**Kick-off: tracked firefighting and reconnaissance robot**

Industrial and municipal fire brigades want to keep crews out of burning warehouses and tank yards. They need a remote-controlled, battery-driven robot on tracks that drags in its own hoses, throws water or foam, and sends back pictures and gas readings. We sell through dealers, who must be able to service it without us. Plan for 200 a year.

**Getting there**
- Passes a 900 mm doorway; at most 1,700 mm long, 1,300 mm high and 550 kg, for the brigades' tail-lifts.
- Drives at 4 km/h and pulls 2 kN of hose on level ground.
- Climbs a 25° ramp with empty hoses, and stays put there if power fails.
- Keeps 75 mm under its belly, even with any suspension fully compressed.
- Works two hours per charge, 15 minutes of it at full pull and the rest light driving.
- Has a towing point for 4,600 N.

**Working**
- Takes two hoses with DN65 snap couplings: 75 mm nose, 26 mm long, on a 70 mm neck. The hoses must be free to trail to either side.
- Delivers 35 L/s with 10 bar at the inlets.
- Aims from level to 70° up, and 80° to each side, at full pressure, standing unanchored.
- Looks around from 1,350 mm above ground.
- Carries a 3 kg foam tube on the nozzle and 5 kg of extra sensors beside the cameras.
- IP65, in heat, spray and rubble.

**Service**
- Nobody lifts more than 25 kg to change batteries, and the water gun stays mounted meanwhile.
- Electronics are exchanged one unit at a time.

**Money and means**
Factory cost is to stay under 30,000 euros, so that dealers can sell near 60,000. We are a plate-work and machining shop. Tooling for the whole robot is capped at 50,000 euros, and two fitters build each machine.

The designer's answer:

## What the jet and the ramp ask

The jet sets most of the loads. A ring opening of 1,120 mm² passes about 40 L/s at 8 bar (40 m/s × 1,120 mm² × 0.9), which leaves 2 bar for losses on the way. Its recoil is 2 × pressure × area = 224 N per bar, or 2,240 N at 10 bar.

At 500 kg, a 25° ramp asks 4,905 × (sin 25° + 0.08 cos 25°) = 2.4 kN of track pull. Hauling 2 kN of hose on the level asks the same, with 0.4 kN of rolling drag. The 0.08 is an assumed drag factor.

## Choices that shape the robot

| Question | Chosen | Rejected, and why |
|---|---|---|
| Drive motors | Lengthwise, on right-angle reducers | Crosswise, in line with the sprockets: motor, brake and encoder are 282 mm long. Two need 564 mm; the hull has 439 inside |
| Track wheels | Sprung | Rigid: a 20 mm stone puts half the robot, 2.45 kN, on one wheel |
| Water gun | Pipe loop that brings the barrel back over the slewing axis | Plain elbows: the barrel stands 264 mm aside, and recoil twists it with 590 N m |
| Raised view | Lifting mast | Fixed post: lens at 1,350 plus 50 of housing is 1,400 mm, over the height limit |
| Battery | Two 35 Ah packs | One 70 Ah pack: 27 kg before its box |
| Hull | Steel plate | Aluminium: dearer, and some 85 kg lighter, when weight holds the robot down against the jet |

## A hull that opens twice

The hull is 464 mm wide. Its sides and top are 12.7 mm plate, thick enough to carry threads for suspension and riser. Floor and bent ends are 6.35 mm.

The waterway and mast occupy the rear deck, so the electronics hatch is in the belly, 370 × 415 mm. The units hang under the hull's top with screws and plugs facing down. The batteries leave through a 370 × 221 mm hatch in the top, ahead of the water gun. The deck cover is split at the gun, so its front half slides forward.

## Tracks and their drive

Each 48 V motor gives 6.4 N m at 3,000 rpm. Through 30:1 at 94 % that is 180 N m at 100 rpm. On a 124 mm pitch radius, both tracks pull 2.9 kN at 1.3 m/s. Peak current gives 324 N m, or 5.2 kN, for seconds. Spring-applied 8 N m brakes hold 2 × 8 × 30 / 0.124 = 3.9 kN without power.

The sprocket overhangs two 45 mm taper roller bearings. With 3.6 kN of pull and track tension, the outer bearing carries about 5.7 kN, under a tenth of its dynamic rating. The sprocket hub is short, so it has two keys: 135 MPa each at peak, where one would see 270.

Each side has three trailing arms and a front bogie, which also carries the idler. A road wheel bears about 610 N. An arm's wheel rises 21 mm to a rubber stop. Upper rollers on jack screws tension the track.

## Water gun

Slew and elevation use the same swivel. It runs in two 90 × 115 mm four-point bearings; the one nearer the flange takes the 6.4 kN of water thrust (1 MPa on a 90 mm seal). A 54:1 worm turns it: 4.7 N m × 54 × 0.4 = 100 N m, at 9° a second. The worm's 4.4° lead locks by itself, so no brake is needed.

- **Slew:** the barrel passes 2.5 mm from the axis, so recoil asks only 6 N m.
- **Elevation:** recoil passes through the axis. The foam tube asks 18 N m with its centre 0.6 m out, and the barrel about 25 by estimate. On both axes the seal's drag comes on top.
- **Nozzle sleeve:** slides 25 mm from jet to fog. Its actuator gives 500 N against 29 N of foam tube, plus seal drag.
- **Mast:** 500 N against 49 N of added sensors and the head's own weight. At full lift the post is still guided over 145 mm.

## Hoses and cables

Two inlets splay 18° and turn endlessly on rings of 6 mm balls, so the hoses follow a turn. Check valves keep one burst hose from emptying the other. DN80 pipe carries both flows at 7.4 m/s.

Deck cables part at ten sealed, keyed plugs. Two conduits arch to the gun, at least 330 mm long where slewing asks 230. A loop in the mast's channel pays out as the head rises.

## Pieces and how they are made

At 200 a year, only shapes that plate and bar cannot give get a pattern.

| Family | Material | Process, and what it asks |
|---|---|---|
| Hull | S235 | Laser, brake, jig drilling, welding; flat parts, 45 mm bends |
| Deck covers | DC01, 2.66 mm | Laser, brake, welding; slots and shims absorb distortion |
| Arms, bogies, brackets | Cast steel | Investment casting; filleted corners, bosses machined. One arm fits both sides |
| Sprocket | 42CrMo4 | Sand casting, 1.5° draft; bore ground after hardening |
| Drive shafts | 42CrMo4 | Turned, hardened, ground |
| Posts, wheels, axles | C45 | Turned |
| Pipes, flanges | 304 | Sawn, laser cut or turned; welded to bought bends |
| Inlet manifold | A356 | Sand casting round one core |
| Swivel housing; worm; wheel | 6061-T6; 420 steel; phosphor bronze | Milled; turned and ground; plunge-hobbed |
| Inlets, barrel, nozzle | 6061-T6, anodised | Turned |
| Mast post; head shell; sensor shelf | 6061-T6; A356; 6061-T6 | Sawn tube; investment casting; milled plate |
| Battery boxes, equipment tray | DC01, zinc plated | Laser; the boxes also bent |
| Gaskets | NBR, EPDM | Laser cut |

Bought: tracks, motors, reducers, brakes, bearings, dampers, actuators, battery packs, drivers, radios, cameras, gas module, valves and pipe bends.

## Building and servicing it

Weld and paint the hull, then fit reducers, motors and output housings. Waterway and rear cover follow, then suspension. Each track slides on from the side together with its sprocket, with the outer wheels off, so no guide lug climbs a rim. Then come gun, mast, inlets, electronics, batteries and lids.

For a battery change, the front cover slides off, the lid with its ten screws and the fuse block come out, and each boxed pack, freed of its plug and two screws, lifts out by its handles. Electronics need ramps or a pit, the price of a belly hatch. Its lid weighs 12 kg and would drop on the fitter with the last screw, so a jack with a flat table goes under it before the last screws come out; the service manual must put this first.

## Check against the brief

- **Doorway, length, height:** met. 806 mm wide; about 1,520 long with barrel and inlets at their furthest; 1,175 high with the mast down.
- **550 kg:** 500 kg estimated, without the feet and explosion protection named below; to be weighed.
- **4 km/h:** met, 1.3 m/s is 4.7 km/h.
- **2 kN pull:** met by torque, 2.5 kN after rolling drag; grip to be tested.
- **25° ramp:** met by torque, 2.9 kN against 2.4, and by brakes, 3.9 kN against 2.1. That leaves 0.5 kN of pull for the empty hoses, whose drag is to be measured; balance and grip to be tested. Hauling full hoses up it needs peak current, so only for seconds.
- **75 mm clearance:** met, 105 standing, 84 with all wheels fully up, and about 78 near the tail with the rear wheels up and the front ones down.
- **Two hours:** 0.25 h × 4.8 kW at rated current + 1.75 h × an assumed 0.75 kW = 2.5 kWh, of 3.36 kWh; to be tested.
- **Towing point, 4,600 N:** met by its M10 screw for a straight pull, 79 MPa where A2 steel yields at 210 or more. Bending of the 6.35 mm tail plate, and a slanting pull, are still to be worked out.
- **DN65 hoses, free to trail:** met, with a 75 mm nose, 26 mm long, on a 70 mm neck, and to either side; both inlets cannot be turned fully inward at once, as the hose couplings would touch.
- **35 L/s:** about 40 calculated; to be tested.
- **Level jet at full pressure, unanchored: missed.** A level jet at 10 bar has 2,240 × 0.606 = 1,360 N m about the last road wheel, against some 1,330 from the weight. The controller reads water pressure and tilt and keeps a 1.4 margin: straight ahead on level ground, the barrel may be level at 7 bar but must stand at 16° at 10 bar. Sliding on wet ground is to be tested. Two powered feet, folding down at the tail, must stand at least 120 mm behind the last road wheel: 1.4 × 1,360 / 4,905 = 0.39 m of lever, now 0.27. They add weight and do not help sideways: 80° aside asks 0.39 × sin 80° = 0.38 m, and the outer wheels' rims stand 0.39 m from the middle, so tipping over a track is to be tested.
- **70° up, 80° aside:** met, 80° and 90°. Level aim is missed beyond 60° aside, where the barrel must stay 5° up, or its camera would meet the track. Only the controller prevents that; there is no mechanical stop. The camera must move onto the barrel's top; its room at 80° up is to be worked out, and so is its view past the nozzle, as it looks 21° below the barrel.
- **View at 1,350 mm:** height met, 1,518; looking around missed. The head's cameras look forward and back only, so the robot must turn to look sideways from there. A panning camera, up to 132 mm tall (1,300 − 1,168), must replace one of them on the head's roof; whether an explosion-protected one is made that low is to be checked.
- **Foam tube and sensors:** met for force and mounts. Three M6 threads round the nozzle's sleeve take the foam tube, which needs three legs to suit. The sensors stand on a shelf beside the head's cameras, 142 mm from the post's axis: 49 N × 0.142 / 0.145 = 48 N on the post's guides. The mast cable's eight cores are all in use, so these sensors need their own battery and radio. Mast sway is to be tested.
- **IP65:** to be tested. The head is vented for the gas sensors, so the cameras, gas module and junction box in it are sealed singly.
- **Heat and rubble:** heat is not shown. The buyer must name a temperature and a time, and the warming of battery packs, electronics and seals must then be worked out. The belly lid's screws are sunk, so that it skids over rubble; driving on it is to be tested.
- **25 kg lift, gun left on:** met, about 19 kg a pack.
- **Single-unit exchange:** met, each unit has its own plugs and screws.
- **Two fitters:** not shown; hours and heavy lifts must be planned for two.
- **Cost and tooling:** not costed, so both limits, 30,000 euros a robot and 50,000 for tooling, stay open until parts, labour and patterns are priced, which must precede release. Steel plate, bought bends, one swivel used twice and one arm for both sides serve them.

One more limit: several outside units are sealed but not flameproof. The robot must not enter an explosive gas cloud until it has been assessed for that. Tank yards can hold such gas, so explosion-protected units must replace these, and the hull, with its contactor and batteries, needs protection too, at a higher cost.

## Next

The feet at the tail, the aiming camera on the barrel's top, the panning camera and the explosion protection are not yet in the model that follows. All of them hold up release.

design.py (build123d, millimetres) builds the pieces and their assembly, and ends with product, the parts list, where each made piece names the folder of its shop programs. Its other words: bodies: what moves as one, the first standing still; joins: how the copies of a body hold; joints: a tree, each at 0 in the pose drawn; stops: copies that meet at the end of a range; loops: pins that close a linkage; couples: gears, screws, belts and cables; rolls: how it runs on the floor; springs: their two ends; cables: drawn only; order: each copy with the way it comes from, and how far; show: about six seconds of the product at work; along: threaded on before the wire is fixed; bends: pressed aside as the other moves; yearly: how many are made in a year; spec: the ratings, loads, sizes and flows of such a product; drives: what moves each axis; tools: tool points with their payload. Part 1 of 6:

FILE: design.py
"""Tracked firefighting and reconnaissance robot. x to its right, y forward, z up."""
import math
from contextlib import contextmanager
from functools import cache

from build123d import *


SIDES = (-1, 1)
UP = (Align.CENTER, Align.CENTER, Align.MIN)
DOWN = (Align.CENTER, Align.CENTER, Align.MAX)
CUT = Mode.SUBTRACT
PITCH = {3: 0.5, 4: 0.7, 5: 0.8, 6: 1, 8: 1.25, 10: 1.5, 12: 1.75, 16: 2}  # ISO coarse threads
CLEAR = {3: 3.4, 4: 4.5, 5: 5.5, 6: 6.6, 8: 9, 10: 11, 12: 13.5}  # ISO 273 clearance holes
INTERFERENCE, SEAT_FIT, HOUSING_FIT = 0.01, 0.02, 0.03  # of a shaft in a bearing, and of a small and a large bearing in its housing
SAND_DRAFT, EDGE_BREAK = 1.5, 0.3
SHEET, THIN_PLATE, PLATE, MID_PLATE, THICK_PLATE, GASKET = 2.66, 3.04, 6.35, 9.53, 12.7, 1.5
GASKET_GAP, FACE_GROOVE = 1.3, 2.3  # a gasket is squeezed by 13 %, a 3 mm O-ring in a face by 23 %


def cos(degrees):
    return math.cos(math.radians(degrees))


def sin(degrees):
    return math.sin(math.radians(degrees))


def circle_of(diameter, count, start=0):
    return [(diameter / 2 * cos(start + 360 * k / count), diameter / 2 * sin(start + 360 * k / count)) for k in range(count)]


def corners(half_x, half_y, x=0, y=0):
    return [(x + i * half_x, y + j * half_y) for i, j in ((-1, -1), (1, -1), (1, 1), (-1, 1))]


# Hull
HULL_HALF, HULL_TAIL, HULL_NOSE, HULL_BOTTOM, HULL_TOP, HULL_ROUND = 232, -580, 500, 108, 293, 45
HULL_INSIDE = HULL_HALF - THICK_PLATE
END_LEG = 95  # the bent end plates reach this far along floor and top
FLOOR_TOP = HULL_BOTTOM + PLATE
HATCH_HALF, HATCHES, LID_LAP = 185, {"rear": (-448, -33), "front": (157, 378)}, 25
LID_SCREWS_ALONG = {"rear": 5, "front": 3}
# The front hatch is in the top. The rear one is in the belly, clear of waterway, cover and mast: on ramps or over a pit, one lid opens all electrics and both drives.
BELLY_LID, LID_PLAY, FRAME_LAP = 7.94, 0.5, 36  # its lid lies sunk in the floor, against a frame that is welded inside
BULKHEAD_THREAD, BULKHEAD_XS, BULKHEAD_YS, PLUG_TOP = 20, (164, 196), (28, 66, 104), 56  # M20 x 1.5 sockets between the lids
BULKHEADS = {name: (s * BULKHEAD_XS[row], BULKHEAD_YS[k]) for name, (s, row, k) in {
    "mast": (-1, 0, 0), "head": (-1, 1, 0), "left antenna": (-1, 0, 1), "left tail lamp": (-1, 1, 1), "monitor": (-1, 0, 2), "monitor video": (-1, 1, 2),
    "stop": (1, 0, 0), "pressure": (1, 0, 1), "right antenna": (1, 1, 1), "right tail lamp": (1, 1, 2)}.items()}
BATTERY_GAP_Y, BATTERY_OFFSET, BATTERY_BOLT, BATTERY_STUD = 210, 128, 83, -54  # two modules face each other; their fixings count from their middles
BATTERY_RAILS = [BATTERY_GAP_Y + s * (BATTERY_OFFSET - y) for s in SIDES for y in (BATTERY_BOLT, BATTERY_STUD)]
RAIL_YS, RAIL_LENGTH, RAIL_WIDTH, RAIL_HEIGHT, RAIL_HOLES = (BATTERY_GAP_Y, *BATTERY_RAILS), 380, 25.4, 12.7, (-168, -20, 20, 168)
RAIL_TOP = FLOOR_TOP + RAIL_HEIGHT
COVER_LUGS, COVER_SCREW_Z = (-460, -120, 84, 234, 400), 312  # behind the tracks, between the brackets
FITTING_Z, HOOK_X, SWITCH_X, SOCKET_X = 195, -10, 36, 106
HEADLAMP_X, RANGER_X = 150, 75
HOOK_PIN, HOOK_PIN_HOLE, HOOK_PIVOT, HOOK_STOP, HOOK_SWING = 10, 9.98, 20, (19, 13), 152
HOOK_PINS = [(0, HOOK_PIVOT), HOOK_STOP]  # the second pair stops the yoke short of the power switch
WARNING_AT, WARNING_SIZE = (184, -7), (50, 35)  # the plate beside the charging socket

# Running gear
TRACK_X, TRACK_WIDTH, TRACK_LINKS, CARCASS, TREAD, GUIDE_LUG = 328, 150, 46, 12, 11.5, 16
SPROCKET, SPROCKET_TEETH, SPROCKET_ROOT, SPROCKET_TIP, SPROCKET_PHASE = (-497, 196), 13, 118, 134, 186
SPROCKET_HUB, SPROCKET_HUB_D, SPROCKET_BORE, SPROCKET_KEYWAY = 36, 70, 40, 23.3
WHEEL_D, IDLER_D, ROLLER_D = 113, 136, 78
WHEEL_Z = TREAD + CARCASS + WHEEL_D / 2
WHEEL_GAP, WHEEL_FACE, HUB_FACE = 29, 60, 61  # from the middle of the track
CAP_D, CAP_HEIGHT, CAP_SCREWS = 56, 7, circle_of(43, 4, 45)
STATION_PITCH = 220
PIVOTS = [(-200 + k * STATION_PITCH, 204) for k in range(3)]
ARM_WHEEL = (-130, WHEEL_Z - PIVOTS[0][1])  # from the pivot
BOGIE_PIVOT = (326, 168)
BOGIE_WHEEL, BOGIE_IDLER, BOGIE_EYE = (105, WHEEL_Z - BOGIE_PIVOT[1]), (179, 98), (48, 53)  # from the pivot
BOGIE_CLAMPS = [(69, 9), (125, 24)]
PIVOT_BOSS_D, PIVOT_BOSS, WHEEL_BOSS_D, WHEEL_BOSS, EAR_R = 80, 36, 66, 40, 11
PIVOT_D, PIVOT_SCREWS, PIVOT_CAP_SCREWS = 30, circle_of(70, 4, 45), circle_of(62, 4, 20)
POST_GROOVE = (35, 43)
WHEEL_BEARING, ROLLER_BEARING = (25, 52, 15), (15, 28, 7)  # 6205-2RS and 6902-2RS
BEARING_REACH, ROLLER_SHOULDER, ROLLER_GROOVE = {"Wheel": 15, "Roller": 14}, 24, (29.4, 1.3)  # from the track's middle to a pair's outer faces
WHEEL_NOSE = {"Wheel": 33, "Roller": 19}  # it bears on the inner ring alone
# An axle slides through its bearings by hand. Its nut clamps wheels and inner rings with 40 kN (12 at a roller), so that they do not creep.
AXLE_PLAY, AXLE_THREAD, AXLE_NUT, AXLE_PULLER = 0.02, {"Wheel": 20, "Roller": 12}, {"Wheel": 10, "Roller": 6}, {"Wheel": 8, "Roller": 6}
AXLE_WASHER = {"Wheel": (21, 50, 6), "Roller": (13, 35, 5)}  # DIN 6340, hardened: under 30 MPa on the hub
DAMPER, DAMPER_TOP_Z = 145, 282  # between its eyes, under the robot's weight
DAMPER_STROKE, DAMPER_DROOP = 24, 7  # from there it closes and opens by so much
DAMPER_TRAVEL, BUMP_STOP = {"Damper": 20, "Bogie": 12}, {"Damper": 8, "Bogie": 20}  # at the arms and the bogie: rubber ends the travel before the damper closes
SPRING_SEAT, SPRING_LENGTH, SPRING_BORE, SEAT_D, PRELOAD_THREAD = 33, 84, 28, 42, 27
# As drawn, the springs carry the robot level, with 500 N of tension in each track; they are still pressed at full droop.
# Arms: 68 N/mm, 750 N as drawn, 2110 N at full bump. Bogie: 89 N/mm, 890 N and 1950 N; it presses the idler into the track and takes up slack.
SPRING_WIRE, SPRING_FREE, SPRING_COILS = {"Damper": 6.35, "Bogie": 6.5}, {"Damper": 95, "Bogie": 94}, {"Damper": 6, "Bogie": 5}
BRACKET_WIDTH, BRACKET_REACH, BRACKET_FOOT, BRACKET_DROP = 44, 46, 15, 122
FORK_WIDTH, FORK_GAP, EYE_WIDTH = 34, 18.6, 17.8  # the cast ears of brackets and levers leave a damper's eye 0.8 of end play
BRACKET_EAR = (FORK_WIDTH - FORK_GAP) / 2
BRACKET_SCREWS = corners(13, 28, 0, -80)  # from the upper damper eye's level
# The bogie's damper pushes the twin bracket along the hull: a flange with two M10 screws takes that just under the eyes
TWIN_FLANGE, TWIN_SCREWS = 10, [(s * 33, -27) for s in SIDES]
TWIN_FLANGE_LINE = [(44, -38, 8), (44, EAR_R, 8)]  # one half; it passes over the pivot post
ROLLERS, ROLLER_GAP, ROLLER_HUB, CARRIER_STEM = [(-218, 355), (34, 355)], 34, 36, 24
ROLLER_HUB_D, JACK_LIFT = 34, 29  # the track's guide lugs pass 6 over the carrier's hub
ROLLER_BRACKET_Z, ROLLER_SCREWS, JACK_X, JACK_LENGTH, JACK_NUT = 272, [(-29, 0), (29, 0)], 32, 90, (18, 36)
ROLLER_FOOT, STEM_GUIDE_TOP, STEM_LOCK = 10, 42, 28


def upper_eye(pivot, eye, way):
    """Where the damper from that eye meets the level of the brackets; way: -1 behind it."""
    rise = DAMPER_TOP_Z - pivot[1] - eye[1]
    return pivot[0] + eye[0] + way * math.sqrt(DAMPER ** 2 - rise ** 2)


ARM_LEAN = 7  # the upper eye stands this far behind the lower one
ARM_EYE = (-126, DAMPER_TOP_Z - PIVOTS[0][1] - math.sqrt(DAMPER ** 2 - ARM_LEAN ** 2))
UPPER_EYES = [upper_eye(p, ARM_EYE, -1) for p in PIVOTS] + [upper_eye(BOGIE_PIVOT, BOGIE_EYE, -1)]
TWIN_REACH = (UPPER_EYES[3] - UPPER_EYES[2]) / 2
BRACKET_YS = [UPPER_EYES[0] + BRACKET_REACH, UPPER_EYES[1] + BRACKET_REACH, UPPER_EYES[2] + TWIN_REACH]
OUTREACH = TRACK_X - HULL_HALF

# Track drive
OUTPUT_PILOT, OUTPUT_FLANGE_D, OUTPUT_FLANGE, OUTPUT_SCREWS = 100, 160, 14, circle_of(126, 8, 22.5)
TAPER_BORE = 45  # bore
TAPER_OD = 85  # outside diameter
TAPER_T = 20.75  # width in all, back to back
TAPER_B = 19  # width of the inner ring
TAPER_CW = 16  # width of the outer ring
TAPER_RI = 1.5  # inner ring: corner radius at the back, smallest
TAPER_RO = 1.5  # outer ring: corner radius at the back, smallest
TAPER_ROLLER = 9.4  # roller diameter, middle
TAPER_N = 19  # rollers
TAPER_ANGLE = 14.931  # outer raceway from the axis
TAPER_LEAN = 13.06  # roller axis from the shaft's axis
TAPER_APEX = -129.426  # height where the cones meet
TAPER_S = 143.826  # from there to the roller's middle
SHAFT_D, CONE_SEAT, END_WASHER = SPROCKET_BORE - 0.05, TAPER_BORE + 0.025, 8
CUP_SEATS = (25, 43)  # the backs of the two cups, from the hull's outer face
SHAFT_COLLAR, SEAL_SEAT = OUTREACH - SPROCKET_HUB / 2, 60
SHAFT_END = SHAFT_COLLAR + SPROCKET_HUB + 29
REDUCER_KEY, SPROCKET_KEY = (-52, 63), (OUTREACH - 0.5, 32)  # middle and length; two keys in the sprocket, as its hub is short
REDUCER_RATIO, REDUCER_LENGTH, MOTOR_INSET, MOTOR_LENGTH, BRAKE_LENGTH = 30, 135, 59, 210, 49.8
REDUCER_SCREWS = [(100, -40), (100, 40)]  # with its spigot, they hold the reducer on the wall while motor and shaft are fitted
MOTOR_SCREWS, BRAKE_SCREWS, ENCODER_SCREWS = corners(46, 46), circle_of(90, 3, 90), circle_of(50, 2)

# Electrics
BATTERY_SIZE, BATTERY_FOOT, BATTERY_SOCKET = (300, 190, 132), 32, (-52, 96)
ISOLATOR_BAY, ISOLATOR_Z = (60, 27, 72), 104  # width, depth and floor of the bay round a pack's wing handle; it is open to the front hatch
HANDLE_HALF, HANDLE_Y, HANDLE_T = 110, 55, 2
BATTERY_SCREWS, BATTERY_FLOOR_SCREWS = corners(HANDLE_HALF, HANDLE_Y), [(s * HANDLE_HALF, 0) for s in SIDES]
FUSE_SIZE, FUSE_SOCKETS, FUSE_SEAT = (200, 34, 36), (-85, BATTERY_SOCKET[0], -BATTERY_SOCKET[0], 85), 4
TRAY_Y, TRAY_SIZE = -240, (196, 404)  # it hangs under the hull's top and faces the rear hatch: its X points to the robot's left
TRAY_RAIL_YS, TRAY_RAIL, TRAY_SCREW_X = (-430, -220, -55), 9.525, 41.5
TRAY_SCREWS, TRAY_FACE = [(s * TRAY_SCREW_X, y) for s in SIDES for y in TRAY_RAIL_YS], HULL_TOP - THICK_PLATE - TRAY_RAIL - THIN_PLATE
UNITS = {"Motor driver": ((55, 150, 95), [(68, -346), (-68, -346)]), "Contactor": ((54, 54, 70), [(0, -385)]),
         "Brake chopper": ((54, 76, 60), [(0, -315)]), "Converter": ((56, 90, 45), [(0, -228)]),
         "Command radio": ((34, 90, 70), [(-72, -220)]), "Video radio": ((34, 90, 70), [(72, -220)])}
UNIT_EAR, UNIT_FLANGE = 12, 5
BOARD_Y, BOARD_SIZE, BOARD_LIFT = -118, (170, 100, 1.6), 10
BOARD_HOLES, TERMINAL_HEIGHT = corners(80, 45) + [(-16, 45), (27.5, -45)], 9
TERMINALS = {"command radio": (-62, -40), "enable": (-50, -40), "right driver": (-38, -40), "contactor": (-18, -40), "supply": (0, -38), "stop": (18, -40), "left driver": (38, -40), "video radio": (62, -40),
             "monitor": (-42, 40), "mast": (-2, 40), "head": (18, 40), "pressure": (58, 40), "right tail lamp": (-76, 22), "right headlamp": (-76, 4), "right ranger": (-76, -16),
             "left tail lamp": (76, 22), "left headlamp": (76, 4), "left ranger": (76, -16)}

# Deck cover
DECK, SKIRT, COVER_TAIL, COVER_NOSE, COVER_BEND = 432, 296, -522, 520, 3
COVER_SEAM, SEAM_GAP, COVER_PLAY, COVER_SLOT = 100, 1, 1, 9.6  # the front cover slides off ahead of the seam; shims fill the play at the lugs
COVER_HALF = HULL_HALF + COVER_PLAY
SHELF_Z, SLOPE_TOP, PEDESTAL_Y, HUMP_HALF = 358, -210, -420, 64
NOSE_LINE = [(344, DECK), (410, 386), (COVER_NOSE, 368), (COVER_NOSE, SKIRT)]
SLOPE = math.degrees(math.atan2(DECK - SHELF_Z, SLOPE_TOP - COVER_TAIL))
NOSE_SLOPE = math.degrees(math.atan2(NOSE_LINE[2][1] - NOSE_LINE[1][1], NOSE_LINE[2][0] - NOSE_LINE[1][0]))
ANTENNA_X, ANTENNA_Y, ANTENNA_Z, LAMP_X, LAMP_Y, LAMP_Z = 159, -455, 384, 198, -565, 328
CONDUIT_AT, CONDUIT_SCREWS, CONDUITS, CONDUIT_D = (-162, 60), [(0, -29), (0, 29)], [(-8, 6), (8, -6)], 18
STOP_AT = (-140, -180)  # on the deck, in the lee of the mast
SIDE_SCREW = (-234, 418)  # high in the left side
TRIM_SCREWS, NECK_SCREWS, TAIL_SCREW_X = corners(45, 26), [(-51, 52), (51, 52)], 116


def slope_z(y):
    return SHELF_Z + (y - COVER_TAIL) * math.tan(math.radians(SLOPE))


# Waterway: DN80 pipe, short-radius butt-weld bends to ASME B16.9
PIPE_D, PIPE_WALL, BEND_R, PIPE_Z = 88.9, 3, 76.2, 366
RISER_D, RISER_WALL, RISER_SCREWS = 114.3, 6.35, corners(83, 42)
RISER_PORTS = {"Drain valve": 18, "Pressure sensor": 80}  # heights of two welded bosses; the drain's is in the sump, the lowest point behind the check valves
PORT_THREAD, PORT_STUD, PORT_SEAL, BOSS_HOLE, DRAIN_LENGTH, SENSOR_LENGTH = 16, 12, (16.7, 24, 1.5), 22, 30, 58  # M16 x 1.5, on bonded seals
SLEW_Y = 62
RISER_FLANGE_Z = DECK - GASKET_GAP - MID_PLATE
LIMIT_MAGNETS = [(0, -70), (0, 70)]  # the limit switches pass over them at 90 degrees of slew
MANIFOLD_Y, MANIFOLD_FLANGE, MANIFOLD_SQUARE, MANIFOLD_SCREWS = -492, 14, 116, corners(46, 46)
PIPE_START, PIPE_END = MANIFOLD_Y + GASKET_GAP + MID_PLATE, SLEW_Y - 24
PIPE_FOOT_Y, PIPE_FOOT_SCREWS = -497, [(-76, -4), (76, -4)]
SPLAY, FORK_AHEAD, BRANCH, BRANCH_D, INLET_BORE, INLET_THREAD = 18, 12, 168, 84, 62, 72
WEB_Y, WEB_HALF, WEB_DROP = -54, 30, 64  # the web under the manifold's fork
KNUCKLE_AT, KNUCKLE_R, KNUCKLE_FACE, DROOP, TAIL_END = 84, 50, 27, 31, 168
SWIVEL_SEAT, SWIVEL_SCREW_AT, SWIVEL_FLAT, BLEED_AT = 76, 31, 47.5, 9
BALL_D, BALLS, RACE_PLAY = 6, 38, 0.1  # a full ring of balls, half in the sleeve and half in the knuckle, takes the water's thrust and the hose's drag
SEAL_BORE, SEAL_BORE_TO = 74, 20  # narrower than the seat, so that the O-ring passes race and filling holes untouched
SPIGOT_NECK, SPIGOT_NOSE, SPIGOT_BORE, SPIGOT_SEAT, TAIL_MOUTH, NOSE_LENGTH, PUSH_STROKE = 70, 75, 60, 52, 78, 26, 10  # DN65 snap coupling; lengths count from the knuckle
SEAL_MOUTH = 4  # each water thread has an O-ring in its relief, in a plain mouth this deep

# Monitor: one swivel serves slew and elevation; its heights count from the spigot's flange
SLEW, ELEVATION = 8, 21
SLEW_RANGE, ELEVATION_RANGE = (-90, 90), (-10, 80)
# The camera under the barrel would meet deck and track. The controller, reading the absolute encoders of both axes, keeps the barrel above
# these elevations, each up to its slew from straight ahead. It passes 5 over the deck, and 10 over the track with the rollers jacked fully up.
LOW_JET = [(5, -10), (30, -1), (60, 0), (90, 5)]
JET_REACTION = 224  # N a bar
# From the riser's pressure and the board's attitude sensor, the controller also keeps the barrel so high that the weight's moment
# about the last road wheel, or about a track, is REARING_FACTOR times the jet's. It stands at CHARGING_JET or higher while the hoses are charged.
REARING_FACTOR, CHARGING_JET = 1.4, 25
REARING_JET = {0: [(6, -10), (7, 0), (8, 7), (10, 16)], 10: [(5, -10), (6, 1), (8, 15), (10, 23)]}  # by degrees nose up: (bar, lowest elevation), straight ahead
FLANGE_D, FLANGE, FLANGE_PCD = 166, 10, 150
FLANGE_SCREWS = circle_of(FLANGE_PCD, 8, 22.5)
SWIVEL_BEARING, SWIVEL_BEARINGS_AT = (90, 115, 13), (20, 59)  # four-point contact, for the water's 6.4 kN of thrust and the jet's moment
HOUSING_D, HOUSING_FROM, HOUSING_TO, SWIVEL_LENGTH, HOUSING_SCREWS = 138, 15, 76, 98, circle_of(127, 7)[1:]  # none under the elbow
MODULE, WHEEL_TEETH, WORM_D, WORM_Z, WORM_THREAD, WHEEL_FACE_WIDTH, BACKLASH = 2, 54, 26, 46, 42, 14, 0.2
WORM_Y = -(MODULE * WHEEL_TEETH + WORM_D) / 2
WORM_LEAD, WORM_HELIX = math.pi * MODULE, math.degrees(math.atan(MODULE / WORM_D))
WORM_BOX, WORM_BACK, WORM_WALL, WORM_PILOT, WORM_COVER, NIPPLE_X = 62, 54, 28, 6, 4, 15  # the box's faces at the motor and at the cover, and its outer face
WORM_BEARING, WORM_STUB, WORM_SEAL = (12, 32, 10), 9.98, (10, 22, 7)  # 7201 B, one for each way of thrust
WORM_SHIM = (22, 31.9, 0.5)  # DIN 988, under the cover: picked from 0.25 to 1 in steps of 0.05, for 0 to 0.05 of end play
COVER_PILOT, COVER_PILOT_D = WORM_PILOT - WORM_SHIM[2], WORM_BEARING[1] - 0.06
GEAR_MOTOR_SCREWS, WORM_COVER_SCREWS = corners(23.5, 23.5), corners(12, 21)
PILOT_SEAL, SPIGOT_SHOULDER = (3.2, 2.6), 95  # the recess for a 2 mm O-ring round a pilot: more in diameter, and depth
LEAD_IN, LEAD_ANGLE, PILOT_RING_AT = 1, 20, 1.6  # ISO 3601-2 lead-in for that ring, whose middle lies this deep, past the slope
LEAD_FLARE = LEAD_IN * math.tan(math.radians(LEAD_ANGLE))
SENSOR_PAD, SENSOR_SCREWS = 73, [(0, 32), (0, 60)]
LOOP_X, VALVE_X, LOOP_FLANGE = 185, 155, 12
BARREL_X = LOOP_X - LOOP_FLANGE - GASKET_GAP - SWIVEL_LENGTH - BEND_R
# Barrel and nozzle: lengths count from the elevation axis
BARREL_FROM, BAND_FROM, BAND_WIDTH, BAND_BORE, BARREL_TO, BARREL_THREAD = 82, 178, 30, 92, 250, 84
# The nozzle is screwed tight into the barrel. The barrel is then turned on its stub, by half a turn either way, until the actuator stands right, and the lock ring jams it.
LOCK_RING, BARREL_D, STUB_THREAD_TO, STUB_END = (84, 96), 101, 112, 130
STUB_SEAL_BORE, STUB_GROOVE = 80, (76, 123.5, 3.3)  # the O-ring seals anywhere in that travel; its groove's diameter, start and width
COLLAR_TO, NOZZLE_TO, NOZZLE_D, SLEEVE_FROM, SLEEVE_TO, SLEEVE_STROKE = 278, 375, 90, 303, 402, 25
SPIDER_AT, SPIDER_D = BARREL_TO - 20 - THICK_PLATE, BARREL_THREAD - 2.4
BAFFLE_D = 76  # leaves a ring of 1120 mm2: 40 L/s at 8 bar
BAFFLE_PILOT_D, BAFFLE_PILOT = CLEAR[12] - 0.1, 7  # it centres the stem in the spider, so that the ring is even all round
ACTUATOR_TURN, ACTUATOR_FLAT, ACTUATOR_SCREWS, ROD_R, ROD_EYE = 197, 53, [(-10, 264), (10, 264)], 72, 352
CAMERA_SIZE, CAMERA_AT = (88, 108, 76), (222, -38)  # its middle, ahead of and below the elevation axis as it stands
STRAP_TOP, STRAP_LOW = [(47, BAND_FROM + BAND_WIDTH / 2), (59, BAND_FROM + BAND_WIDTH / 2)], [(-28, 6), (-28, -24)]
ACTUATOR_COVER, ACTUATOR_COVER_SCREWS, MOTOR_COLLAR_TO = 8, [(63, 10), (86, 9), (96, -23), (93, -53), (74, -58)], 304  # the gear case's cover
CAMERA_LID, CAMERA_LID_EDGE, SEAM = 4, 6, 0.6  # the rear lid's thickness, and its screws' distance from the edges
CAMERA_SCREWS, CLIP_REACH, CLIP_RISE, CLIP_T = [(28, 0), (28, -12)], 15, 5, 0.8

# Mast
MAST_X, POST_Y, LIFT_Y, LIFT_STROKE = -120, -360, -302, 400
FOOT_Y, FOOT_SIZE = -307, (92, 186, 25)
FOOT_TOP = DECK + FOOT_SIZE[2]
FOOT_SCREWS, LIFT_SCREWS, COLLAR_SCREWS = corners(36, 81), circle_of(38, 4, 45), [(-27, 0), (27, 0)]
FOOT_REAR_SCREWS = [(-25, 10), (25, 10)]
POST, POST_WALL, GUIDE_BAR, POST_FLANGE_SCREWS = 38.1, 3, 28.575, [(-26, 0), (26, 0)]
HEAD_Z, HEAD_HEIGHT, HEAD_WALL, LENS_Z, LENS_HOLE, HEAD_X = 1067, 101, 3, 1118, 56.5, -128
HEAD_PLAN = [(-181, -410), (-75, -410), (-34, -345), (-75, -228), (-181, -228)]
HEAD_SCREWS, HEAD_POST_D = [(-79, -402.5), (-43, -344.5), (-80, -235.5)], 26  # in its corners
VENT_D, VENT_PITCH, VENT_ROWS, VENT_Z, VENT_COLUMNS = 3, 6.5, 9, 39, {4: 23, 1: 8, 2: 15}  # by side of the head
GAS_SCREWS, PROBE_AT = [(-70, -342), (-70, -308)], (-133, -312)
SENSOR_SHELF, SENSOR_SHELF_SCREWS = (-82, 58, -385, -255), [(-68, -372), (-72, -272)]  # beside the cameras; the head's middle screw holds it too
SENSOR_SHELF_HOLES = [(x, y) for x in (0, 45) for y in (-365, -320, -275)]  # M6, far enough out to leave the vents free
JUNCTION_AT, JUNCTION_SIZE, JUNCTION_SCREWS, HEAD_DRAINS = (-161, -324), (28, 48, 30), [(0, -14), (0, 14)], [(-110, -398), (-110, -240)]
JUNCTION_GLANDS = {"trunk": (0, -15, 14), "rear camera": (7, 0, 10), "gas module": (-7, 6, 10), "front camera": (7, 16, 10)}  # x, y, diameter
CHANNEL_X, CHANNEL_REAR, CHANNEL_FRONT, CHANNEL_FLARE, CHANNEL_TOP, CHANNEL_DEPTH, CHANNEL_T = -218, -402, -275, -255, 1034, 48, 1.9
CHANNEL_SCREWS = [(-380, 576 + 130 * k) for k in range(4)]
CHANNEL_FOOT_SCREWS, CHANNEL_FOOT_HOLES, MAST_CABLE_AT = (-205, -187), [(-194, -368), (-194, -294)], (-194, -330)
CAP_Z, CAP_TOP, CAP_POSTS, CAP_DUCT = 1003, 1041, [(-168, -376), (-168, -258)], (-166, -290)


# ---------------------------------------------------------------- modelling helpers
def half(*points):
    """Half section for a revolve about Z, from (diameter, z) or (diameter, z, chamfer)."""
    plain, line = [Vector(p[0] / 2, 0, p[1]) for p in points], []
    for k, p in enumerate(plain):
        if len(points[k]) > 2:
            line += [p + (plain[i % len(plain)] - p).normalized() * points[k][2] for i in (k - 1, k + 1)]
        else:
            line.append(p)
    return Face(Wire.make_polygon(line))


def outline(*points, plane=Plane.XY):
    """Face from (u, v) or (u, v, corner radius), looking along the plane's normal."""
    area = sum(a[0] * b[1] - b[0] * a[1] for a, b in zip(points, points[1:] + points[:1]))
    face = Face(Wire.make_polygon([p[:2] for p in (points if area > 0 else points[::-1])]))
    for p in points:
        if len(p) > 2 and p[2]:
            face = face.fillet_2d(p[2], [face.vertices().sort_by_distance((*p[:2], 0))[0]])
    return face.moved(plane.location)


def folded(points, thickness, radius, plane=Plane.XY):
    """Section of a folded sheet: points run along one face, with the metal on their left."""
    line = [Vector(*p) for p in points]
    ways = [(b - a).normalized() for a, b in zip(line, line[1:])]
    near, far = [], []
    for p, a, b in zip(line, ways[:1] + ways, ways + ways[-1:]):
        q, turn = p + Vector(0, 0, 1).cross(a + b) * thickness / (1 + a.dot(b)), a.cross(b).Z
        bent = abs(turn) > 1e-6
        near.append((p.X, p.Y, bent * (radius + thickness * (turn > 0))))
        far.append((q.X, q.Y, bent * (radius + thickness * (turn < 0))))
    return outline(*near, *far[::-1], plane=plane)


@cache
def tap_form(d, depth, pitch):
    core, floor = round(d - pitch + 0.001, 1), -depth - 2 * pitch
    with BuildPart() as form:
        revolve(half((0, 0), (d, 0), (d, -depth), (core, -depth), (core, floor), (0, floor - core / 2 / math.tan(math.radians(70)))), Axis.Z)
    return form.part


def tapped(d, depth, pitch=None):
    """A blind tapped hole, with its drilled run-out, at each open location."""
    add(tap_form(d, depth, pitch or PITCH[d]), mode=CUT)


def drilled(d, depth):
    """A blind hole with the drill's point, at each open location."""
    add(point_form(d, depth), mode=CUT)


@cache
def point_form(d, depth):
    with BuildPart() as form:
        revolve(half((0, 0), (d, 0), (d, -depth), (0, -depth - d / 2 / math.tan(math.radians(59)))), Axis.Z)
    return form.part


def bore(d, depth):
    Cylinder(d / 2, depth, align=DOWN, mode=CUT)


def on(plane, points):
    """Locations on a plane, for holes that go in against its normal."""
    return Locations(*[plane.location * Pos(*p) for p in points])


def top(z):
    return Plane.XY.offset(z)


def under(z):
    return Plane((0, 0, z), (1, 0, 0), (0, 0, -1))


def facing(origin, normal, x_dir=None):
    return Plane(origin, x_dir or ((0, 1, 0) if normal[0] and not normal[1] else (0, 0, 1) if normal[0] else (1, 0, 0)), normal)


def holes(plane, points, d, depth):
    with on(plane, points):
        bore(d, depth)


def taps(plane, points, d, depth, pitch=None):
    with on(plane, points):
        tapped(d, depth, pitch)


def block(x0, x1, y0, y1, z0, z1, radius=0, mode=Mode.ADD):
    extrude(outline(*[(*p, radius) for p in ((x0, y0), (x1, y0), (x1, y1), (x0, y1))], plane=top(z0)), z1 - z0, mode=mode)


def rod(d, start, end, mode=Mode.ADD):
    way = Vector(end) - Vector(start)
    with Locations(Plane(start, z_dir=way).location):
        Cylinder(d / 2, way.length, align=UP, mode=mode)


def blend(part, radius, where=lambda p: True):
    """Fillets the inside corners of a casting."""
    beside, corners_found = {}, []
    for face in part.faces():
        for edge in face.edges():
            beside.setdefault(edge, []).append(face)
    for edge, faces in beside.items():
        a, b = (face.normal_at(edge @ 0.5) for face in (faces[0], faces[-1]))
        if a.get_angle(b) > 15 and where(edge @ 0.5) and part.is_inside(edge @ 0.5 + (a - b).normalized() * 0.05):
            corners_found.append(edge)
    fillet(corners_found, radius)


def brushed(blank, thickness=SHEET):
    """A sheet with its cut edges broken on both faces."""
    with BuildPart() as sheet:
        add(blank)
        normals = {}
        for face in sheet.faces():
            for edge in face.edges():
                normals.setdefault(edge, []).append(face.normal_at(edge @ 0.5))
        rims = [e for e, n in normals.items() if n[0].get_angle(n[-1]) > 60 and abs(e.length - thickness) > 0.01]
        chamfer([e for e in rims if not (e.is_closed and 2 * e.radius < CLEAR[10])], EDGE_BREAK)
    return sheet.part


def ring(inner, outer, width, edge=0):
    with BuildPart() as part:
        revolve(half((inner, 0), *[(outer, z, edge) if edge else (outer, z) for z in (0, width)], (inner, width)), Axis.Z)
    return part.part


# ---------------------------------------------------------------- hull
def lid_screws(which):
    y0, y1 = HATCHES[which][0] - LID_LAP / 2, HATCHES[which][1] + LID_LAP / 2
    n, x = LID_SCREWS_ALONG[which], HATCH_HALF + LID_LAP / 2
    return [(s * x, y0 + (y1 - y0) * k / (n - 1)) for s in SIDES for k in range(n)] + [(s * x / 2.5, y) for s in SIDES for y in (y0, y1)]


def shifted(points, u, v):
    return [(p[0] + u, p[1] + v) for p in points]


def make_hull_side():
    """Drawn flat: X is the robot's y, Y its z."""
    lugs = [p for y in COVER_LUGS[::-1] for p in ((y + 15, HULL_TOP), (y + 15, COVER_SCREW_Z + 12, 5), (y - 15, COVER_SCREW_Z + 12, 5), (y - 15, HULL_TOP))]
    with BuildPart() as side:
        extrude(outline((HULL_TAIL, HULL_BOTTOM, HULL_ROUND), (HULL_NOSE, HULL_BOTTOM, HULL_ROUND), (HULL_NOSE, HULL_TOP, HULL_ROUND), *lugs, (HULL_TAIL, HULL_TOP, HULL_ROUND)), THICK_PLATE)
        face, pivots = top(THICK_PLATE), PIVOTS + [BOGIE_PIVOT]
        holes(face, [SPROCKET], OUTPUT_PILOT + 0.4, THICK_PLATE)
        holes(face, shifted(OUTPUT_SCREWS + REDUCER_SCREWS, *SPROCKET), CLEAR[8], THICK_PLATE)
        holes(face, pivots, PIVOT_D + 0.4, THICK_PLATE)
        holes(face, [p for at in pivots for p in shifted(PIVOT_SCREWS, *at)] + [p for y in BRACKET_YS for p in shifted(BRACKET_SCREWS, y, DAMPER_TOP_Z)], 8, THICK_PLATE)
        holes(face, [p for y, _ in ROLLERS for p in shifted(ROLLER_SCREWS, y, ROLLER_BRACKET_Z - 4)] + shifted(TWIN_SCREWS, BRACKET_YS[-1], DAMPER_TOP_Z), 10, THICK_PLATE)
        holes(face, [(y, COVER_SCREW_Z) for y in COVER_LUGS], 6, THICK_PLATE)
    return side.part


def hull_end(y, way, fittings):
    """A plate bent to a U between the sides; way points out of the hull."""
    line = [(y - way * END_LEG, HULL_BOTTOM), (y, HULL_BOTTOM), (y, HULL_TOP), (y - way * END_LEG, HULL_TOP)]
    with BuildPart() as end:
        extrude(folded(line[::way], PLATE, HULL_ROUND - PLATE, Plane.YZ), HULL_INSIDE, both=True)
        for x, d in fittings:
            rod(d, (x, y, FITTING_Z), (x, y - way * PLATE, FITTING_Z), CUT)
        if way < 0:
            holes(top(HULL_TOP), shifted(PIPE_FOOT_SCREWS, 0, PIPE_FOOT_Y), 6, PLATE)
    return end.part


def make_hull_tail():
    return hull_end(HULL_TAIL, -1, [(HOOK_X, CLEAR[10]), (SWITCH_X, 22), (SOCKET_X, 25)])


def make_hull_nose():
    return hull_end(HULL_NOSE, 1, [(0, 20), *[(s * HEADLAMP_X, 20) for s in SIDES], *[(s * RANGER_X, 18) for s in SIDES]])


def hatch(which, lap, thickness, radius, mode=Mode.ADD):
    """The outline of a hatch, widened all round by lap."""
    y0, y1 = HATCHES[which]
    block(-HATCH_HALF - lap, HATCH_HALF + lap, y0 - lap, y1 + lap, 0, thickness, radius, mode)


def make_hull_floor():
    with BuildPart() as floor:
        block(-HULL_INSIDE, HULL_INSIDE, HULL_TAIL + END_LEG, HULL_NOSE - END_LEG, 0, PLATE)
        hatch("rear", LID_LAP + LID_PLAY, PLATE, 12, CUT)
    return floor.part


def make_hatch_frame():
    y0, y1 = HATCHES["rear"]
    with BuildPart() as plate:
        block(-HULL_INSIDE, HULL_INSIDE, y0 - FRAME_LAP, y1 + FRAME_LAP, 0, THICK_PLATE)
        hatch("rear", 0, THICK_PLATE, 8, CUT)
        holes(top(THICK_PLATE), lid_screws("rear"), 8, THICK_PLATE)
    return plate.part


def make_hull_top():
    with BuildPart() as frame:
        block(-HULL_INSIDE, HULL_INSIDE, HULL_TAIL + END_LEG, HULL_NOSE - END_LEG, 0, THICK_PLATE)
        hatch("front", 0, THICK_PLATE, 8, CUT)
        holes(top(THICK_PLATE), lid_screws("front"), 8, THICK_PLATE)
        holes(top(THICK_PLATE), BULKHEADS.values(), BULKHEAD_THREAD, THICK_PLATE)
        holes(top(THICK_PLATE), shifted(RISER_SCREWS, 0, SLEW_Y), 10, THICK_PLATE)
    return frame.part


def make_floor_rail():
    with BuildPart() as rail:
        Box(RAIL_LENGTH, RAIL_WIDTH, RAIL_HEIGHT, align=UP)
        holes(top(RAIL_HEIGHT), [(x, 0) for x in RAIL_HOLES], 6, RAIL_HEIGHT)
    return rail.part


def make_tray_rail():
    with BuildPart() as rail:
        Box(TRAY_SIZE[0], RAIL_WIDTH, TRAY_RAIL, align=UP)
        holes(top(TRAY_RAIL), [(s * TRAY_SCREW_X, 0) for s in SIDES], 6, TRAY_RAIL)
    return rail.part


def lid(which, thickness, window=False):
    with BuildPart() as plate:
        hatch(which, LID_LAP, thickness, 12)
        holes(top(thickness), lid_screws(which), CLEAR[8], thickness)
        if window:
            hatch(which, 0, thickness, 8, CUT)
    return plate.part


def make_rear_lid():
    """Z points down. Its screws are sunk, so that it skids over rubble."""
    with BuildPart() as plate:
        add(lid("rear", BELLY_LID))
        with on(top(BELLY_LID), lid_screws("rear")):
            CounterSinkHole(CLEAR[8] / 2, 9, counter_sink_angle=90)
    return plate.part


def make_front_lid():
    return lid("front", MID_PLATE)


def make_rear_lid_gasket():
    return lid("rear", GASKET, True)


def make_front_lid_gasket():
    return lid("front", GASKET, True)


def make_hook_block():
    """Z points out of the tail plate; the hook's yoke swings on two pressed dowels, up to two more."""
    with BuildPart() as part:
        block(-14, 14, -25, 25, 0, 32)
        block(14, HOOK_STOP[0] + 8, -25, 25, 0, HOOK_STOP[1] + 8)
        with on(top(32), [(0, 0)]):
            CounterBoreHole(CLEAR[10] / 2, 8.5, 12)
        for s in SIDES:
            with on(facing((0, s * 25, 0), (0, s, 0)), [(x, -s * z) for x, z in HOOK_PINS]):
                drilled(HOOK_PIN_HOLE, 12.6)
    return part.part


def make_hook_pad():
    """Welded inside the tail plate: it spreads the pull and carries the thread."""
    with BuildPart() as pad:
        block(-28, 28, -42, 42, 0, THICK_PLATE, 6)
        holes(top(THICK_PLATE), [(0, 0)], 10, THICK_PLATE)
    return pad.part


def make_hook_pin():
    return fitting([(0, 0), (HOOK_PIN, 0, 0.8), (HOOK_PIN, 20, 0.8), (0, 20)])


def make_tow_hook():
    """A forged hook in its yoke, folded flat to the left. Y is the yoke's hinge."""
    with BuildPart() as hook:
        block(-52, 10, -33, 33, -10, 10, 3)
        block(-42, 11, -25.2, 25.2, -10, 10, 0, CUT)
        rod(HOOK_PIN + 0.1, (0, -33, 0), (0, 33, 0), CUT)
        rod(13, (-36, 0, 0), (-82, 0, 0))
        rod(19, (-58, 0, 0), (-66, 0, 0))
        with BuildSketch(Plane((-106, 0, 0), (cos(8), sin(8), 0), (-sin(8), cos(8), 0))):
            with Locations((27, 0)):
                Circle(6.5)
        revolve(axis=Axis((-106, 0, 0), (0, 0, -1)), revolution_arc=285)
        rod(4, (-79, 3, 0), (-103, 27, 0))  # safety latch
    return hook.part


def fitting(section):
    """A bought round fitting that screws into a wall; z = 0 is the wall's outer face."""
    with BuildPart() as part:
        revolve(half(*section), Axis.Z)
    return part.part


def make_charging_socket():
    return fitting([(0, -12), (25, -12), (25, 0), (68, 0), (68, 6, 1), (44, 6), (44, 16), (54, 16), (54, 32, 2), (9, 32), (9, 37, 1), (0, 37)])


def make_power_switch():
    with BuildPart() as switch:
        revolve(half((0, -30), (20, -30), (20, -10), (22, -10), (22, 0), (30, 0), (30, 5, 1), (14, 5), (14, 16), (0, 16)), Axis.Z)
        block(-3.5, 3.5, -11, 11, 12, 24, 2)
    return switch.part


def make_headlamp():
    return fitting([(0, -14), (20, -14), (20, 0), (56, 0), (72, 18), (72, 34, 2), (60, 34), (60, 31), (0, 31)])


def make_driving_camera():
    return fitting([(0, -14), (20, -14), (20, 0), (54, 0), (54, 36, 3), (34, 36), (34, 33), (0, 33)])


def make_ultrasonic_ranger():
    return fitting([(0, -30), (18, -30), (18, 0), (26, 0), (26, 12, 1), (0, 12)])


def make_bulkhead_socket():
    with BuildPart() as socket:
        revolve(half((0, -14), (BULKHEAD_THREAD, -14), (BULKHEAD_THREAD, 18, 0.5), (0, 18)), Axis.Z)
        hexagon(24, 0, 5)
    return socket.part


def make_cable_plug():
    """z = 0 is the hull's top; its ring screws onto the socket."""
    return fitting([(0, 18), (BULKHEAD_THREAD, 18), (BULKHEAD_THREAD, 8), (25, 8, 1), (25, 24, 1), (21, 24), (21, PLUG_TOP - 10), (15, PLUG_TOP), (0, PLUG_TOP)])


def make_warning_plate():
    with BuildPart() as plate:
        with BuildSketch():
            RectangleRounded(*WARNING_SIZE, 2)
        extrude(amount=PLATE_T)
    return plate.part


# ---------------------------------------------------------------- electrics
def isolator_bay():
    (_, l, h), (width, depth, floor) = BATTERY_SIZE, ISOLATOR_BAY
    block(-width / 2, width / 2, l / 2 - depth, l, floor, h, 4, CUT)


def make_battery_tray():
    """Floor and end walls of a battery module, which passes the front hatch. +Y points to the other module."""
    w, l, h = BATTERY_SIZE
    with BuildPart() as tray:
        extrude(folded([(-l / 2, h - SHEET - 1.5), (-l / 2, 0), (l / 2, 0), (l / 2, h - SHEET - 1.5)], SHEET, COVER_BEND, Plane.YZ), w / 2 - SHEET - 0.5, both=True)
        rod(30, *[(BATTERY_SOCKET[0], y, BATTERY_SOCKET[1]) for y in (l / 2, l / 2 - SHEET)], CUT)
        isolator_bay()
        holes(top(SHEET), BATTERY_FLOOR_SCREWS, CLEAR[5], SHEET)
    return tray.part


def make_battery_hood():
    """Top and sides of a module; its slotted feet slide under two shoulder screws, and are screwed down under the hatch."""
    w, l, h = BATTERY_SIZE
    with BuildPart() as hood:
        foot = w / 2 + BATTERY_FOOT
        extrude(folded([(foot, SHEET), (w / 2, SHEET), (w / 2, h), (-w / 2, h), (-w / 2, SHEET), (-foot, SHEET)], SHEET, COVER_BEND, Plane.XZ), l / 2, both=True)
        holes(top(SHEET), [(s * RAIL_HOLES[-1], BATTERY_BOLT) for s in SIDES], CLEAR[6], SHEET)
        with BuildSketch():
            with Locations(*[(s * RAIL_HOLES[-1], -l / 2) for s in SIDES]):
                SlotCenterToCenter(l + 2 * BATTERY_STUD + 4, 9, rotation=90)
        extrude(amount=SHEET, mode=CUT)
        holes(top(h), BATTERY_SCREWS, CLEAR[5], SHEET)
        isolator_bay()
    return hood.part


def make_battery_pack():
    w, l, h = BATTERY_SIZE
    with BuildPart() as pack:
        block(-w / 2 + 9, w / 2 - 9, -l / 2 + 9, l / 2 - 9, SHEET, h - SHEET, 8)
        rod(22, *[(BATTERY_SOCKET[0], l / 2 - y, BATTERY_SOCKET[1]) for y in (9, 3)])  # keyed power socket, with two pilot pins for its relay
        isolator_bay()
        back = l / 2 - ISOLATOR_BAY[1]
        rod(30, (0, back, ISOLATOR_Z), (0, back + 4, ISOLATOR_Z))
        block(-4, 4, back + 2, l / 2 - 1, ISOLATOR_Z - 18, ISOLATOR_Z + 18, 2)  # the isolator's wing handle
        taps(under(SHEET), BATTERY_FLOOR_SCREWS, 5, 10)
        taps(top(h - SHEET), BATTERY_SCREWS, 5, 10)
    return pack.part


def make_battery_handle():
    """A strap that lies low until it is pulled."""
    end = [(HANDLE_HALF - 50, 6), (HANDLE_HALF - 14, 0), (HANDLE_HALF + 12, 0)]
    with BuildPart() as strap:
        extrude(folded([(-x, z) for x, z in end[::-1]] + end, HANDLE_T, 20, Plane.XZ), 11, both=True)
        holes(top(HANDLE_T), BATTERY_FLOOR_SCREWS, CLEAR[5], HANDLE_T)
    return strap.part


def make_shoulder_screw():
    with BuildPart() as part:
        revolve(half((0, -9), (6, -9, 0.5), (6, 0), (8, 0), (8, 3), (13, 3), (13, 6.1, 0.6), (0, 6.1)), Axis.Z)
        block(-7, 7, -0.8, 0.8, 4.5, 6.1, 0, CUT)
    return part.part


def unit_screws(name, x=0, y=0):
    w, l, _ = UNITS[name][0]
    return [(x + s * (w - UNIT_EAR) / 2, y + s * (l - UNIT_EAR) / 2) for s in SIDES]

def make_equipment_tray():
    w, l = TRAY_SIZE
    with BuildPart() as tray:
        block(-w / 2, w / 2, TRAY_Y - l / 2, TRAY_Y + l / 2, 0, THIN_PLATE, 6)
        face = top(THIN_PLATE)
        holes(face, TRAY_SCREWS, CLEAR[6], THIN_PLATE)
        holes(face, [p for name, (_, places) in UNITS.items() for at in places for p in unit_screws(name, *at)], 4, THIN_PLATE)
        holes(face, shifted(BOARD_HOLES, 0, BOARD_Y), 3, THIN_PLATE)
    return tray.part


def boxed_unit(name, sockets, fins=0):
    """A bought unit. Its keyed sockets and the screws in its two ears face the hatch, so that it is changed alone."""
    w, l, h = UNITS[name][0]
    with BuildPart() as unit:
        block(-w / 2, w / 2, -l / 2, l / 2, 0, h, 4)
        for y in sockets:
            block(-8, 8, y - 7, y + 7, h, h + 6, 2)
        for k in range(fins):
            for s in SIDES:
                block(s * w / 2 - 3, s * w / 2 + 3, -l / 2, l / 2, 15 + 12 * k, 21 + 12 * k, 0, CUT)
        with on(top(UNIT_FLANGE), unit_screws(name)):
            Box(UNIT_EAR, UNIT_EAR, h, align=UP, mode=CUT)
        holes(top(UNIT_FLANGE), unit_screws(name), CLEAR[4], UNIT_FLANGE)
    return unit.part


def make_motor_driver():
    return boxed_unit("Motor driver", (-55, -20, 20, 55), 6)


def make_contactor():
    return boxed_unit("Contactor", (-16, 0, 16))


def make_brake_chopper():
    return boxed_unit("Brake chopper", (-16,), 3)


def make_main_fuse():
    """It stands between the battery modules, under the front lid."""
    w, l, h = FUSE_SIZE
    with BuildPart() as holder:
        block(-w / 2, w / 2, -l / 2, l / 2, 0, h, 4)
        for x in FUSE_SOCKETS:
            block(x - 11, x + 11, -14, 14, h, h + 6, 2)
        with on(top(h), [(x, 0) for x in RAIL_HOLES[1:3]]):
            CounterBoreHole(CLEAR[6] / 2, 5.5, h - FUSE_SEAT)
    return holder.part


def make_converter():
    return boxed_unit("Converter", (-30, 30), 2)


def make_command_radio():
    return boxed_unit("Command radio", (-25, 25))


def make_video_radio():
    return boxed_unit("Video radio", (-25, 25))


def make_control_board():
    with BuildPart() as board:
        Box(*BOARD_SIZE, align=UP)
        holes(top(BOARD_SIZE[2]), BOARD_HOLES, 3.2, BOARD_SIZE[2])
    return board.part


def make_board_spacer():
    with BuildPart() as spacer:
        with BuildSketch():
            RegularPolygon(2.5, 6, major_radius=False)
        extrude(amount=BOARD_LIFT)
        Cylinder(1.5, 6, align=DOWN)
        holes(top(BOARD_LIFT), [(0, 0)], 3, 7)
    return spacer.part


# ---------------------------------------------------------------- deck cover
def cover_strip(line, x0, x1):
    """A folded strip of the cover from x0 to x1; its line runs from tail to nose."""
    extrude(folded(line[::-1], SHEET, COVER_BEND, Plane.YZ.offset(x0)), x1 - x0)


def mast_holes(z, screw, bush, depth):
    holes(top(z), shifted(FOOT_SCREWS, MAST_X, FOOT_Y), screw(8), depth)
    holes(top(z), CHANNEL_FOOT_HOLES, screw(6), depth)
    holes(top(z), [MAST_CABLE_AT, (MAST_X, LIFT_Y)], bush, depth)


LAMP_FLATS = 10.5


def tail_fittings(s):
    with BuildSketch(Plane.XZ.offset(-COVER_TAIL), mode=Mode.PRIVATE) as openings:
        with Locations((s * LAMP_X, LAMP_Z)):  # its flats keep the lamp upright
            Circle(6.25)
            Rectangle(LAMP_FLATS + 0.4, 14, mode=Mode.INTERSECT)
        with Locations((s * (HULL_HALF - 14), SKIRT + 10)):  # drain
            SlotOverall(14, 4)
        with Locations((s * TAIL_SCREW_X, LAMP_Z)):
            SlotOverall(COVER_SLOT, CLEAR[6])
    extrude(openings.sketch, -SHEET, mode=CUT)
    holes(Plane((s * ANTENNA_X, ANTENNA_Y, slope_z(ANTENNA_Y)), (1, 0, 0), (0, -sin(SLOPE), cos(SLOPE))), [(0, 0)], 22, SHEET)


def cover_deck_blank():
    with BuildPart() as deck:
        block(-COVER_HALF, COVER_HALF, SLOPE_TOP, COVER_SEAM, 0, SHEET)
        holes(top(SHEET), [(0, SLEW_Y)], FLANGE_D + 4, SHEET)
        holes(top(SHEET), [CONDUIT_AT], 42, SHEET)
        holes(top(SHEET), shifted(CONDUIT_SCREWS, *CONDUIT_AT), 3, SHEET)
        holes(top(SHEET), [STOP_AT], 22.3, SHEET)
    return deck.part


def make_cover_deck():
    return brushed(cover_deck_blank())


def front_cover_blank():
    with BuildPart() as cover:
        cover_strip([(COVER_SEAM + SEAM_GAP, DECK), *NOSE_LINE], -COVER_HALF, COVER_HALF)
        holes(top(DECK), [(0, SLEW_Y)], FLANGE_D + 4, SHEET)
    return cover.part


def make_front_cover():
    return brushed(front_cover_blank())


def cover_slope_blank():
    with BuildPart() as slope:
        cover_strip([(COVER_TAIL, SKIRT), (COVER_TAIL, SHELF_Z), (SLOPE_TOP - 0.7, slope_z(SLOPE_TOP - 0.7))], HUMP_HALF, COVER_HALF)
        tail_fittings(1)
    return slope.part


def make_cover_slope():
    return brushed(cover_slope_blank())


PEDESTAL_LINE = [(COVER_TAIL, SKIRT), (COVER_TAIL, SHELF_Z), (PEDESTAL_Y, slope_z(PEDESTAL_Y)), (PEDESTAL_Y, DECK)]


def cover_pedestal_blank():
    with BuildPart() as pedestal:
        cover_strip([*PEDESTAL_LINE, (SLOPE_TOP, DECK)], -COVER_HALF, -HUMP_HALF)
        tail_fittings(-1)
        mast_holes(DECK, CLEAR.get, 17, SHEET)
    return pedestal.part


def make_cover_pedestal():
    return brushed(cover_pedestal_blank())


PLATE_Y, PLATE_T, NECK_T = -437, 0.91, 1.52  # the rating plate on the hump, and the neck plate
APPROVAL_Y, APPROVAL_SIZE = -352, (110, 22)  # the narrow plate ahead of it


def cover_hump_blank():
    with BuildPart() as hump:
        cover_strip([(COVER_TAIL, SKIRT), (COVER_TAIL, DECK), (SLOPE_TOP, DECK)], -HUMP_HALF, HUMP_HALF)
        with BuildSketch(Plane.XZ.offset(-COVER_TAIL)):  # it drops over the manifold's neck
            with Locations((0, PIPE_Z - 50)):
                SlotCenterToCenter(100, 108, rotation=90)
        extrude(amount=-SHEET, mode=CUT)
        holes(top(DECK), shifted(TRIM_SCREWS, 0, PLATE_Y), 3, SHEET)
        holes(facing((0, COVER_TAIL, PIPE_Z), (0, -1, 0)), NECK_SCREWS, 3, SHEET)
    return hump.part


def make_cover_hump():
    return brushed(cover_hump_blank())


def make_neck_plate():
    """Closes the hump round the manifold's neck."""
    with BuildPart() as plate:
        block(-HUMP_HALF + 1, HUMP_HALF - 1, -38, 61, 0, NECK_T, 3)
        holes(top(2), [(0, 0)], 103, 2)
        block(-51.5, 51.5, -40, 0, 0, 2, 0, CUT)
        holes(top(2), NECK_SCREWS, CLEAR[3], 2)
    return plate.part


def make_cover_lug():
    with BuildPart() as lug:
        extrude(outline((-15, 0), (15, 0), (15, LAMP_Z - HULL_TOP + 12, 5), (-15, LAMP_Z - HULL_TOP + 12, 5)), PLATE)
        holes(top(PLATE), [(0, LAMP_Z - HULL_TOP)], 6, PLATE)
    return lug.part


def make_rating_plate():
    with BuildPart() as plate:
        block(-51, 51, -32, 32, 0, PLATE_T, 3)
        holes(top(PLATE_T), TRIM_SCREWS, CLEAR[3], PLATE_T)
    return plate.part


def make_approval_plate():
    with BuildPart() as plate:
        with BuildSketch():
            RectangleRounded(*APPROVAL_SIZE, 2)
        extrude(amount=PLATE_T)
    return plate.part


def cheek(y_end):
    """Closes the hump's side above the slope. Drawn flat: X is y, Y is z."""
    y0, z1 = COVER_TAIL + SHEET, DECK - SHEET
    with BuildPart() as plate:
        extrude(outline((y0, slope_z(y0) - SHEET), (y_end, slope_z(y_end) - SHEET), (y_end, z1), (y0, z1, COVER_BEND + 0.5)), SHEET)
    return plate.part


def make_left_cheek():
    return cheek(PEDESTAL_Y + SHEET)


def make_right_cheek():
    return cheek(SLOPE_TOP - 14)


def cover_side(*line, clips=()):
    """Drawn flat: X is y, Y is z. Its line runs from the skirt at its rear to the skirt at its front."""
    y0, y1 = line[0][0], line[-1][0]
    with BuildPart() as side:
        with BuildSketch():
            add(outline(*[(y, z, (COVER_BEND + SHEET) * (z > SKIRT and abs(y - COVER_SEAM) > SEAM_GAP)) for y, z in line]))
            with Locations(*[(y, COVER_SCREW_Z) for y in COVER_LUGS if y0 < y < y1]):
                SlotOverall(COVER_SLOT, CLEAR[6], mode=CUT)
            with Locations(*[(y, COVER_SCREW_Z) for y in range(-412, 480, 48) if y0 < y < y1 and min(abs(y - other) for other in (*COVER_LUGS, COVER_SEAM)) > 24]):
                SlotOverall(16, 5, mode=CUT)  # drain slots
        extrude(amount=SHEET)
        if clips:
            holes(top(SHEET), clips, CLEAR[4], SHEET)
    return side.part


def left_cover_side_blank():
    return cover_side(*PEDESTAL_LINE, (COVER_SEAM, DECK), (COVER_SEAM, SKIRT), clips=[SIDE_SCREW])


def make_left_cover_side():
    return brushed(left_cover_side_blank())


def right_cover_side_blank():
    return cover_side((COVER_TAIL, SKIRT), (COVER_TAIL, SHELF_Z), (SLOPE_TOP, DECK), (COVER_SEAM, DECK), (COVER_SEAM, SKIRT))


def make_right_cover_side():
    return brushed(right_cover_side_blank())


def front_cover_side_blank():
    return cover_side((COVER_SEAM + SEAM_GAP, SKIRT), (COVER_SEAM + SEAM_GAP, DECK), *NOSE_LINE)


def make_front_cover_side():
    return brushed(front_cover_side_blank())


def make_cover_shim():
    """Pushed up between lug and skirt, in the thickness that the gap asks for."""
    with BuildPart() as shim:
        block(-10, 10, -16, 7, 0, COVER_PLAY, 2)
        holes(top(COVER_PLAY), [(0, 0)], 7, COVER_PLAY)
        block(-3.5, 3.5, 0, 7, 0, COVER_PLAY, 0, CUT)
    return shim.part


def make_nose_panel():
    with BuildPart() as panel:
        extrude(outline((-105, -42, 8), (105, -42, 8), (125, 46, 8), (-125, 46, 8)), SHEET)
    return panel.part


def make_mast_pad():
    with BuildPart() as pad:
        block(-214, -72, FOOT_Y - 95, FOOT_Y + 93, 0, MID_PLATE, 5)
        mast_holes(MID_PLATE, float, 16, MID_PLATE)
    return pad.part


def make_cable_bush():
    return fitting([(12.5, -12, 0.5), (15.4, -12), (16.7, -9.7), (15.7, -9.7), (15.7, 0), (19, 0), (19, 1.5, 0.5), (12.5, 1.5, 0.5)])


ANTENNA_SEAT_D = 41.275


def make_antenna_seat():
    with BuildPart() as seat:
        Cylinder(ANTENNA_SEAT_D / 2, 20, align=DOWN)
        split(bisect_by=Plane((0, 0, slope_z(ANTENNA_Y) - ANTENNA_Z), z_dir=(0, -sin(SLOPE), cos(SLOPE))))
        bore(16, 20)
    return seat.part


def make_antenna_base():
    return fitting([(0, -9), (16, -9), (16, 0), (43, 0), (43, 20, 1), (26, 33), (26, 78, 1.5), (8, 78), (8, 66), (0, 66)])


def make_antenna_whip():
    return fitting([(0, 66), (8, 66), (8, 192), (5, 194), (5, 226), (9, 228), (9, 236), (2.5, 240), (2.5, 474), (9, 477), (9, 511), (2.5, 514), (2.5, 707), (0, 707)])


LAMP_AXIS = facing((0, 0, COVER_TAIL - LAMP_Y), (0, 1, 0))
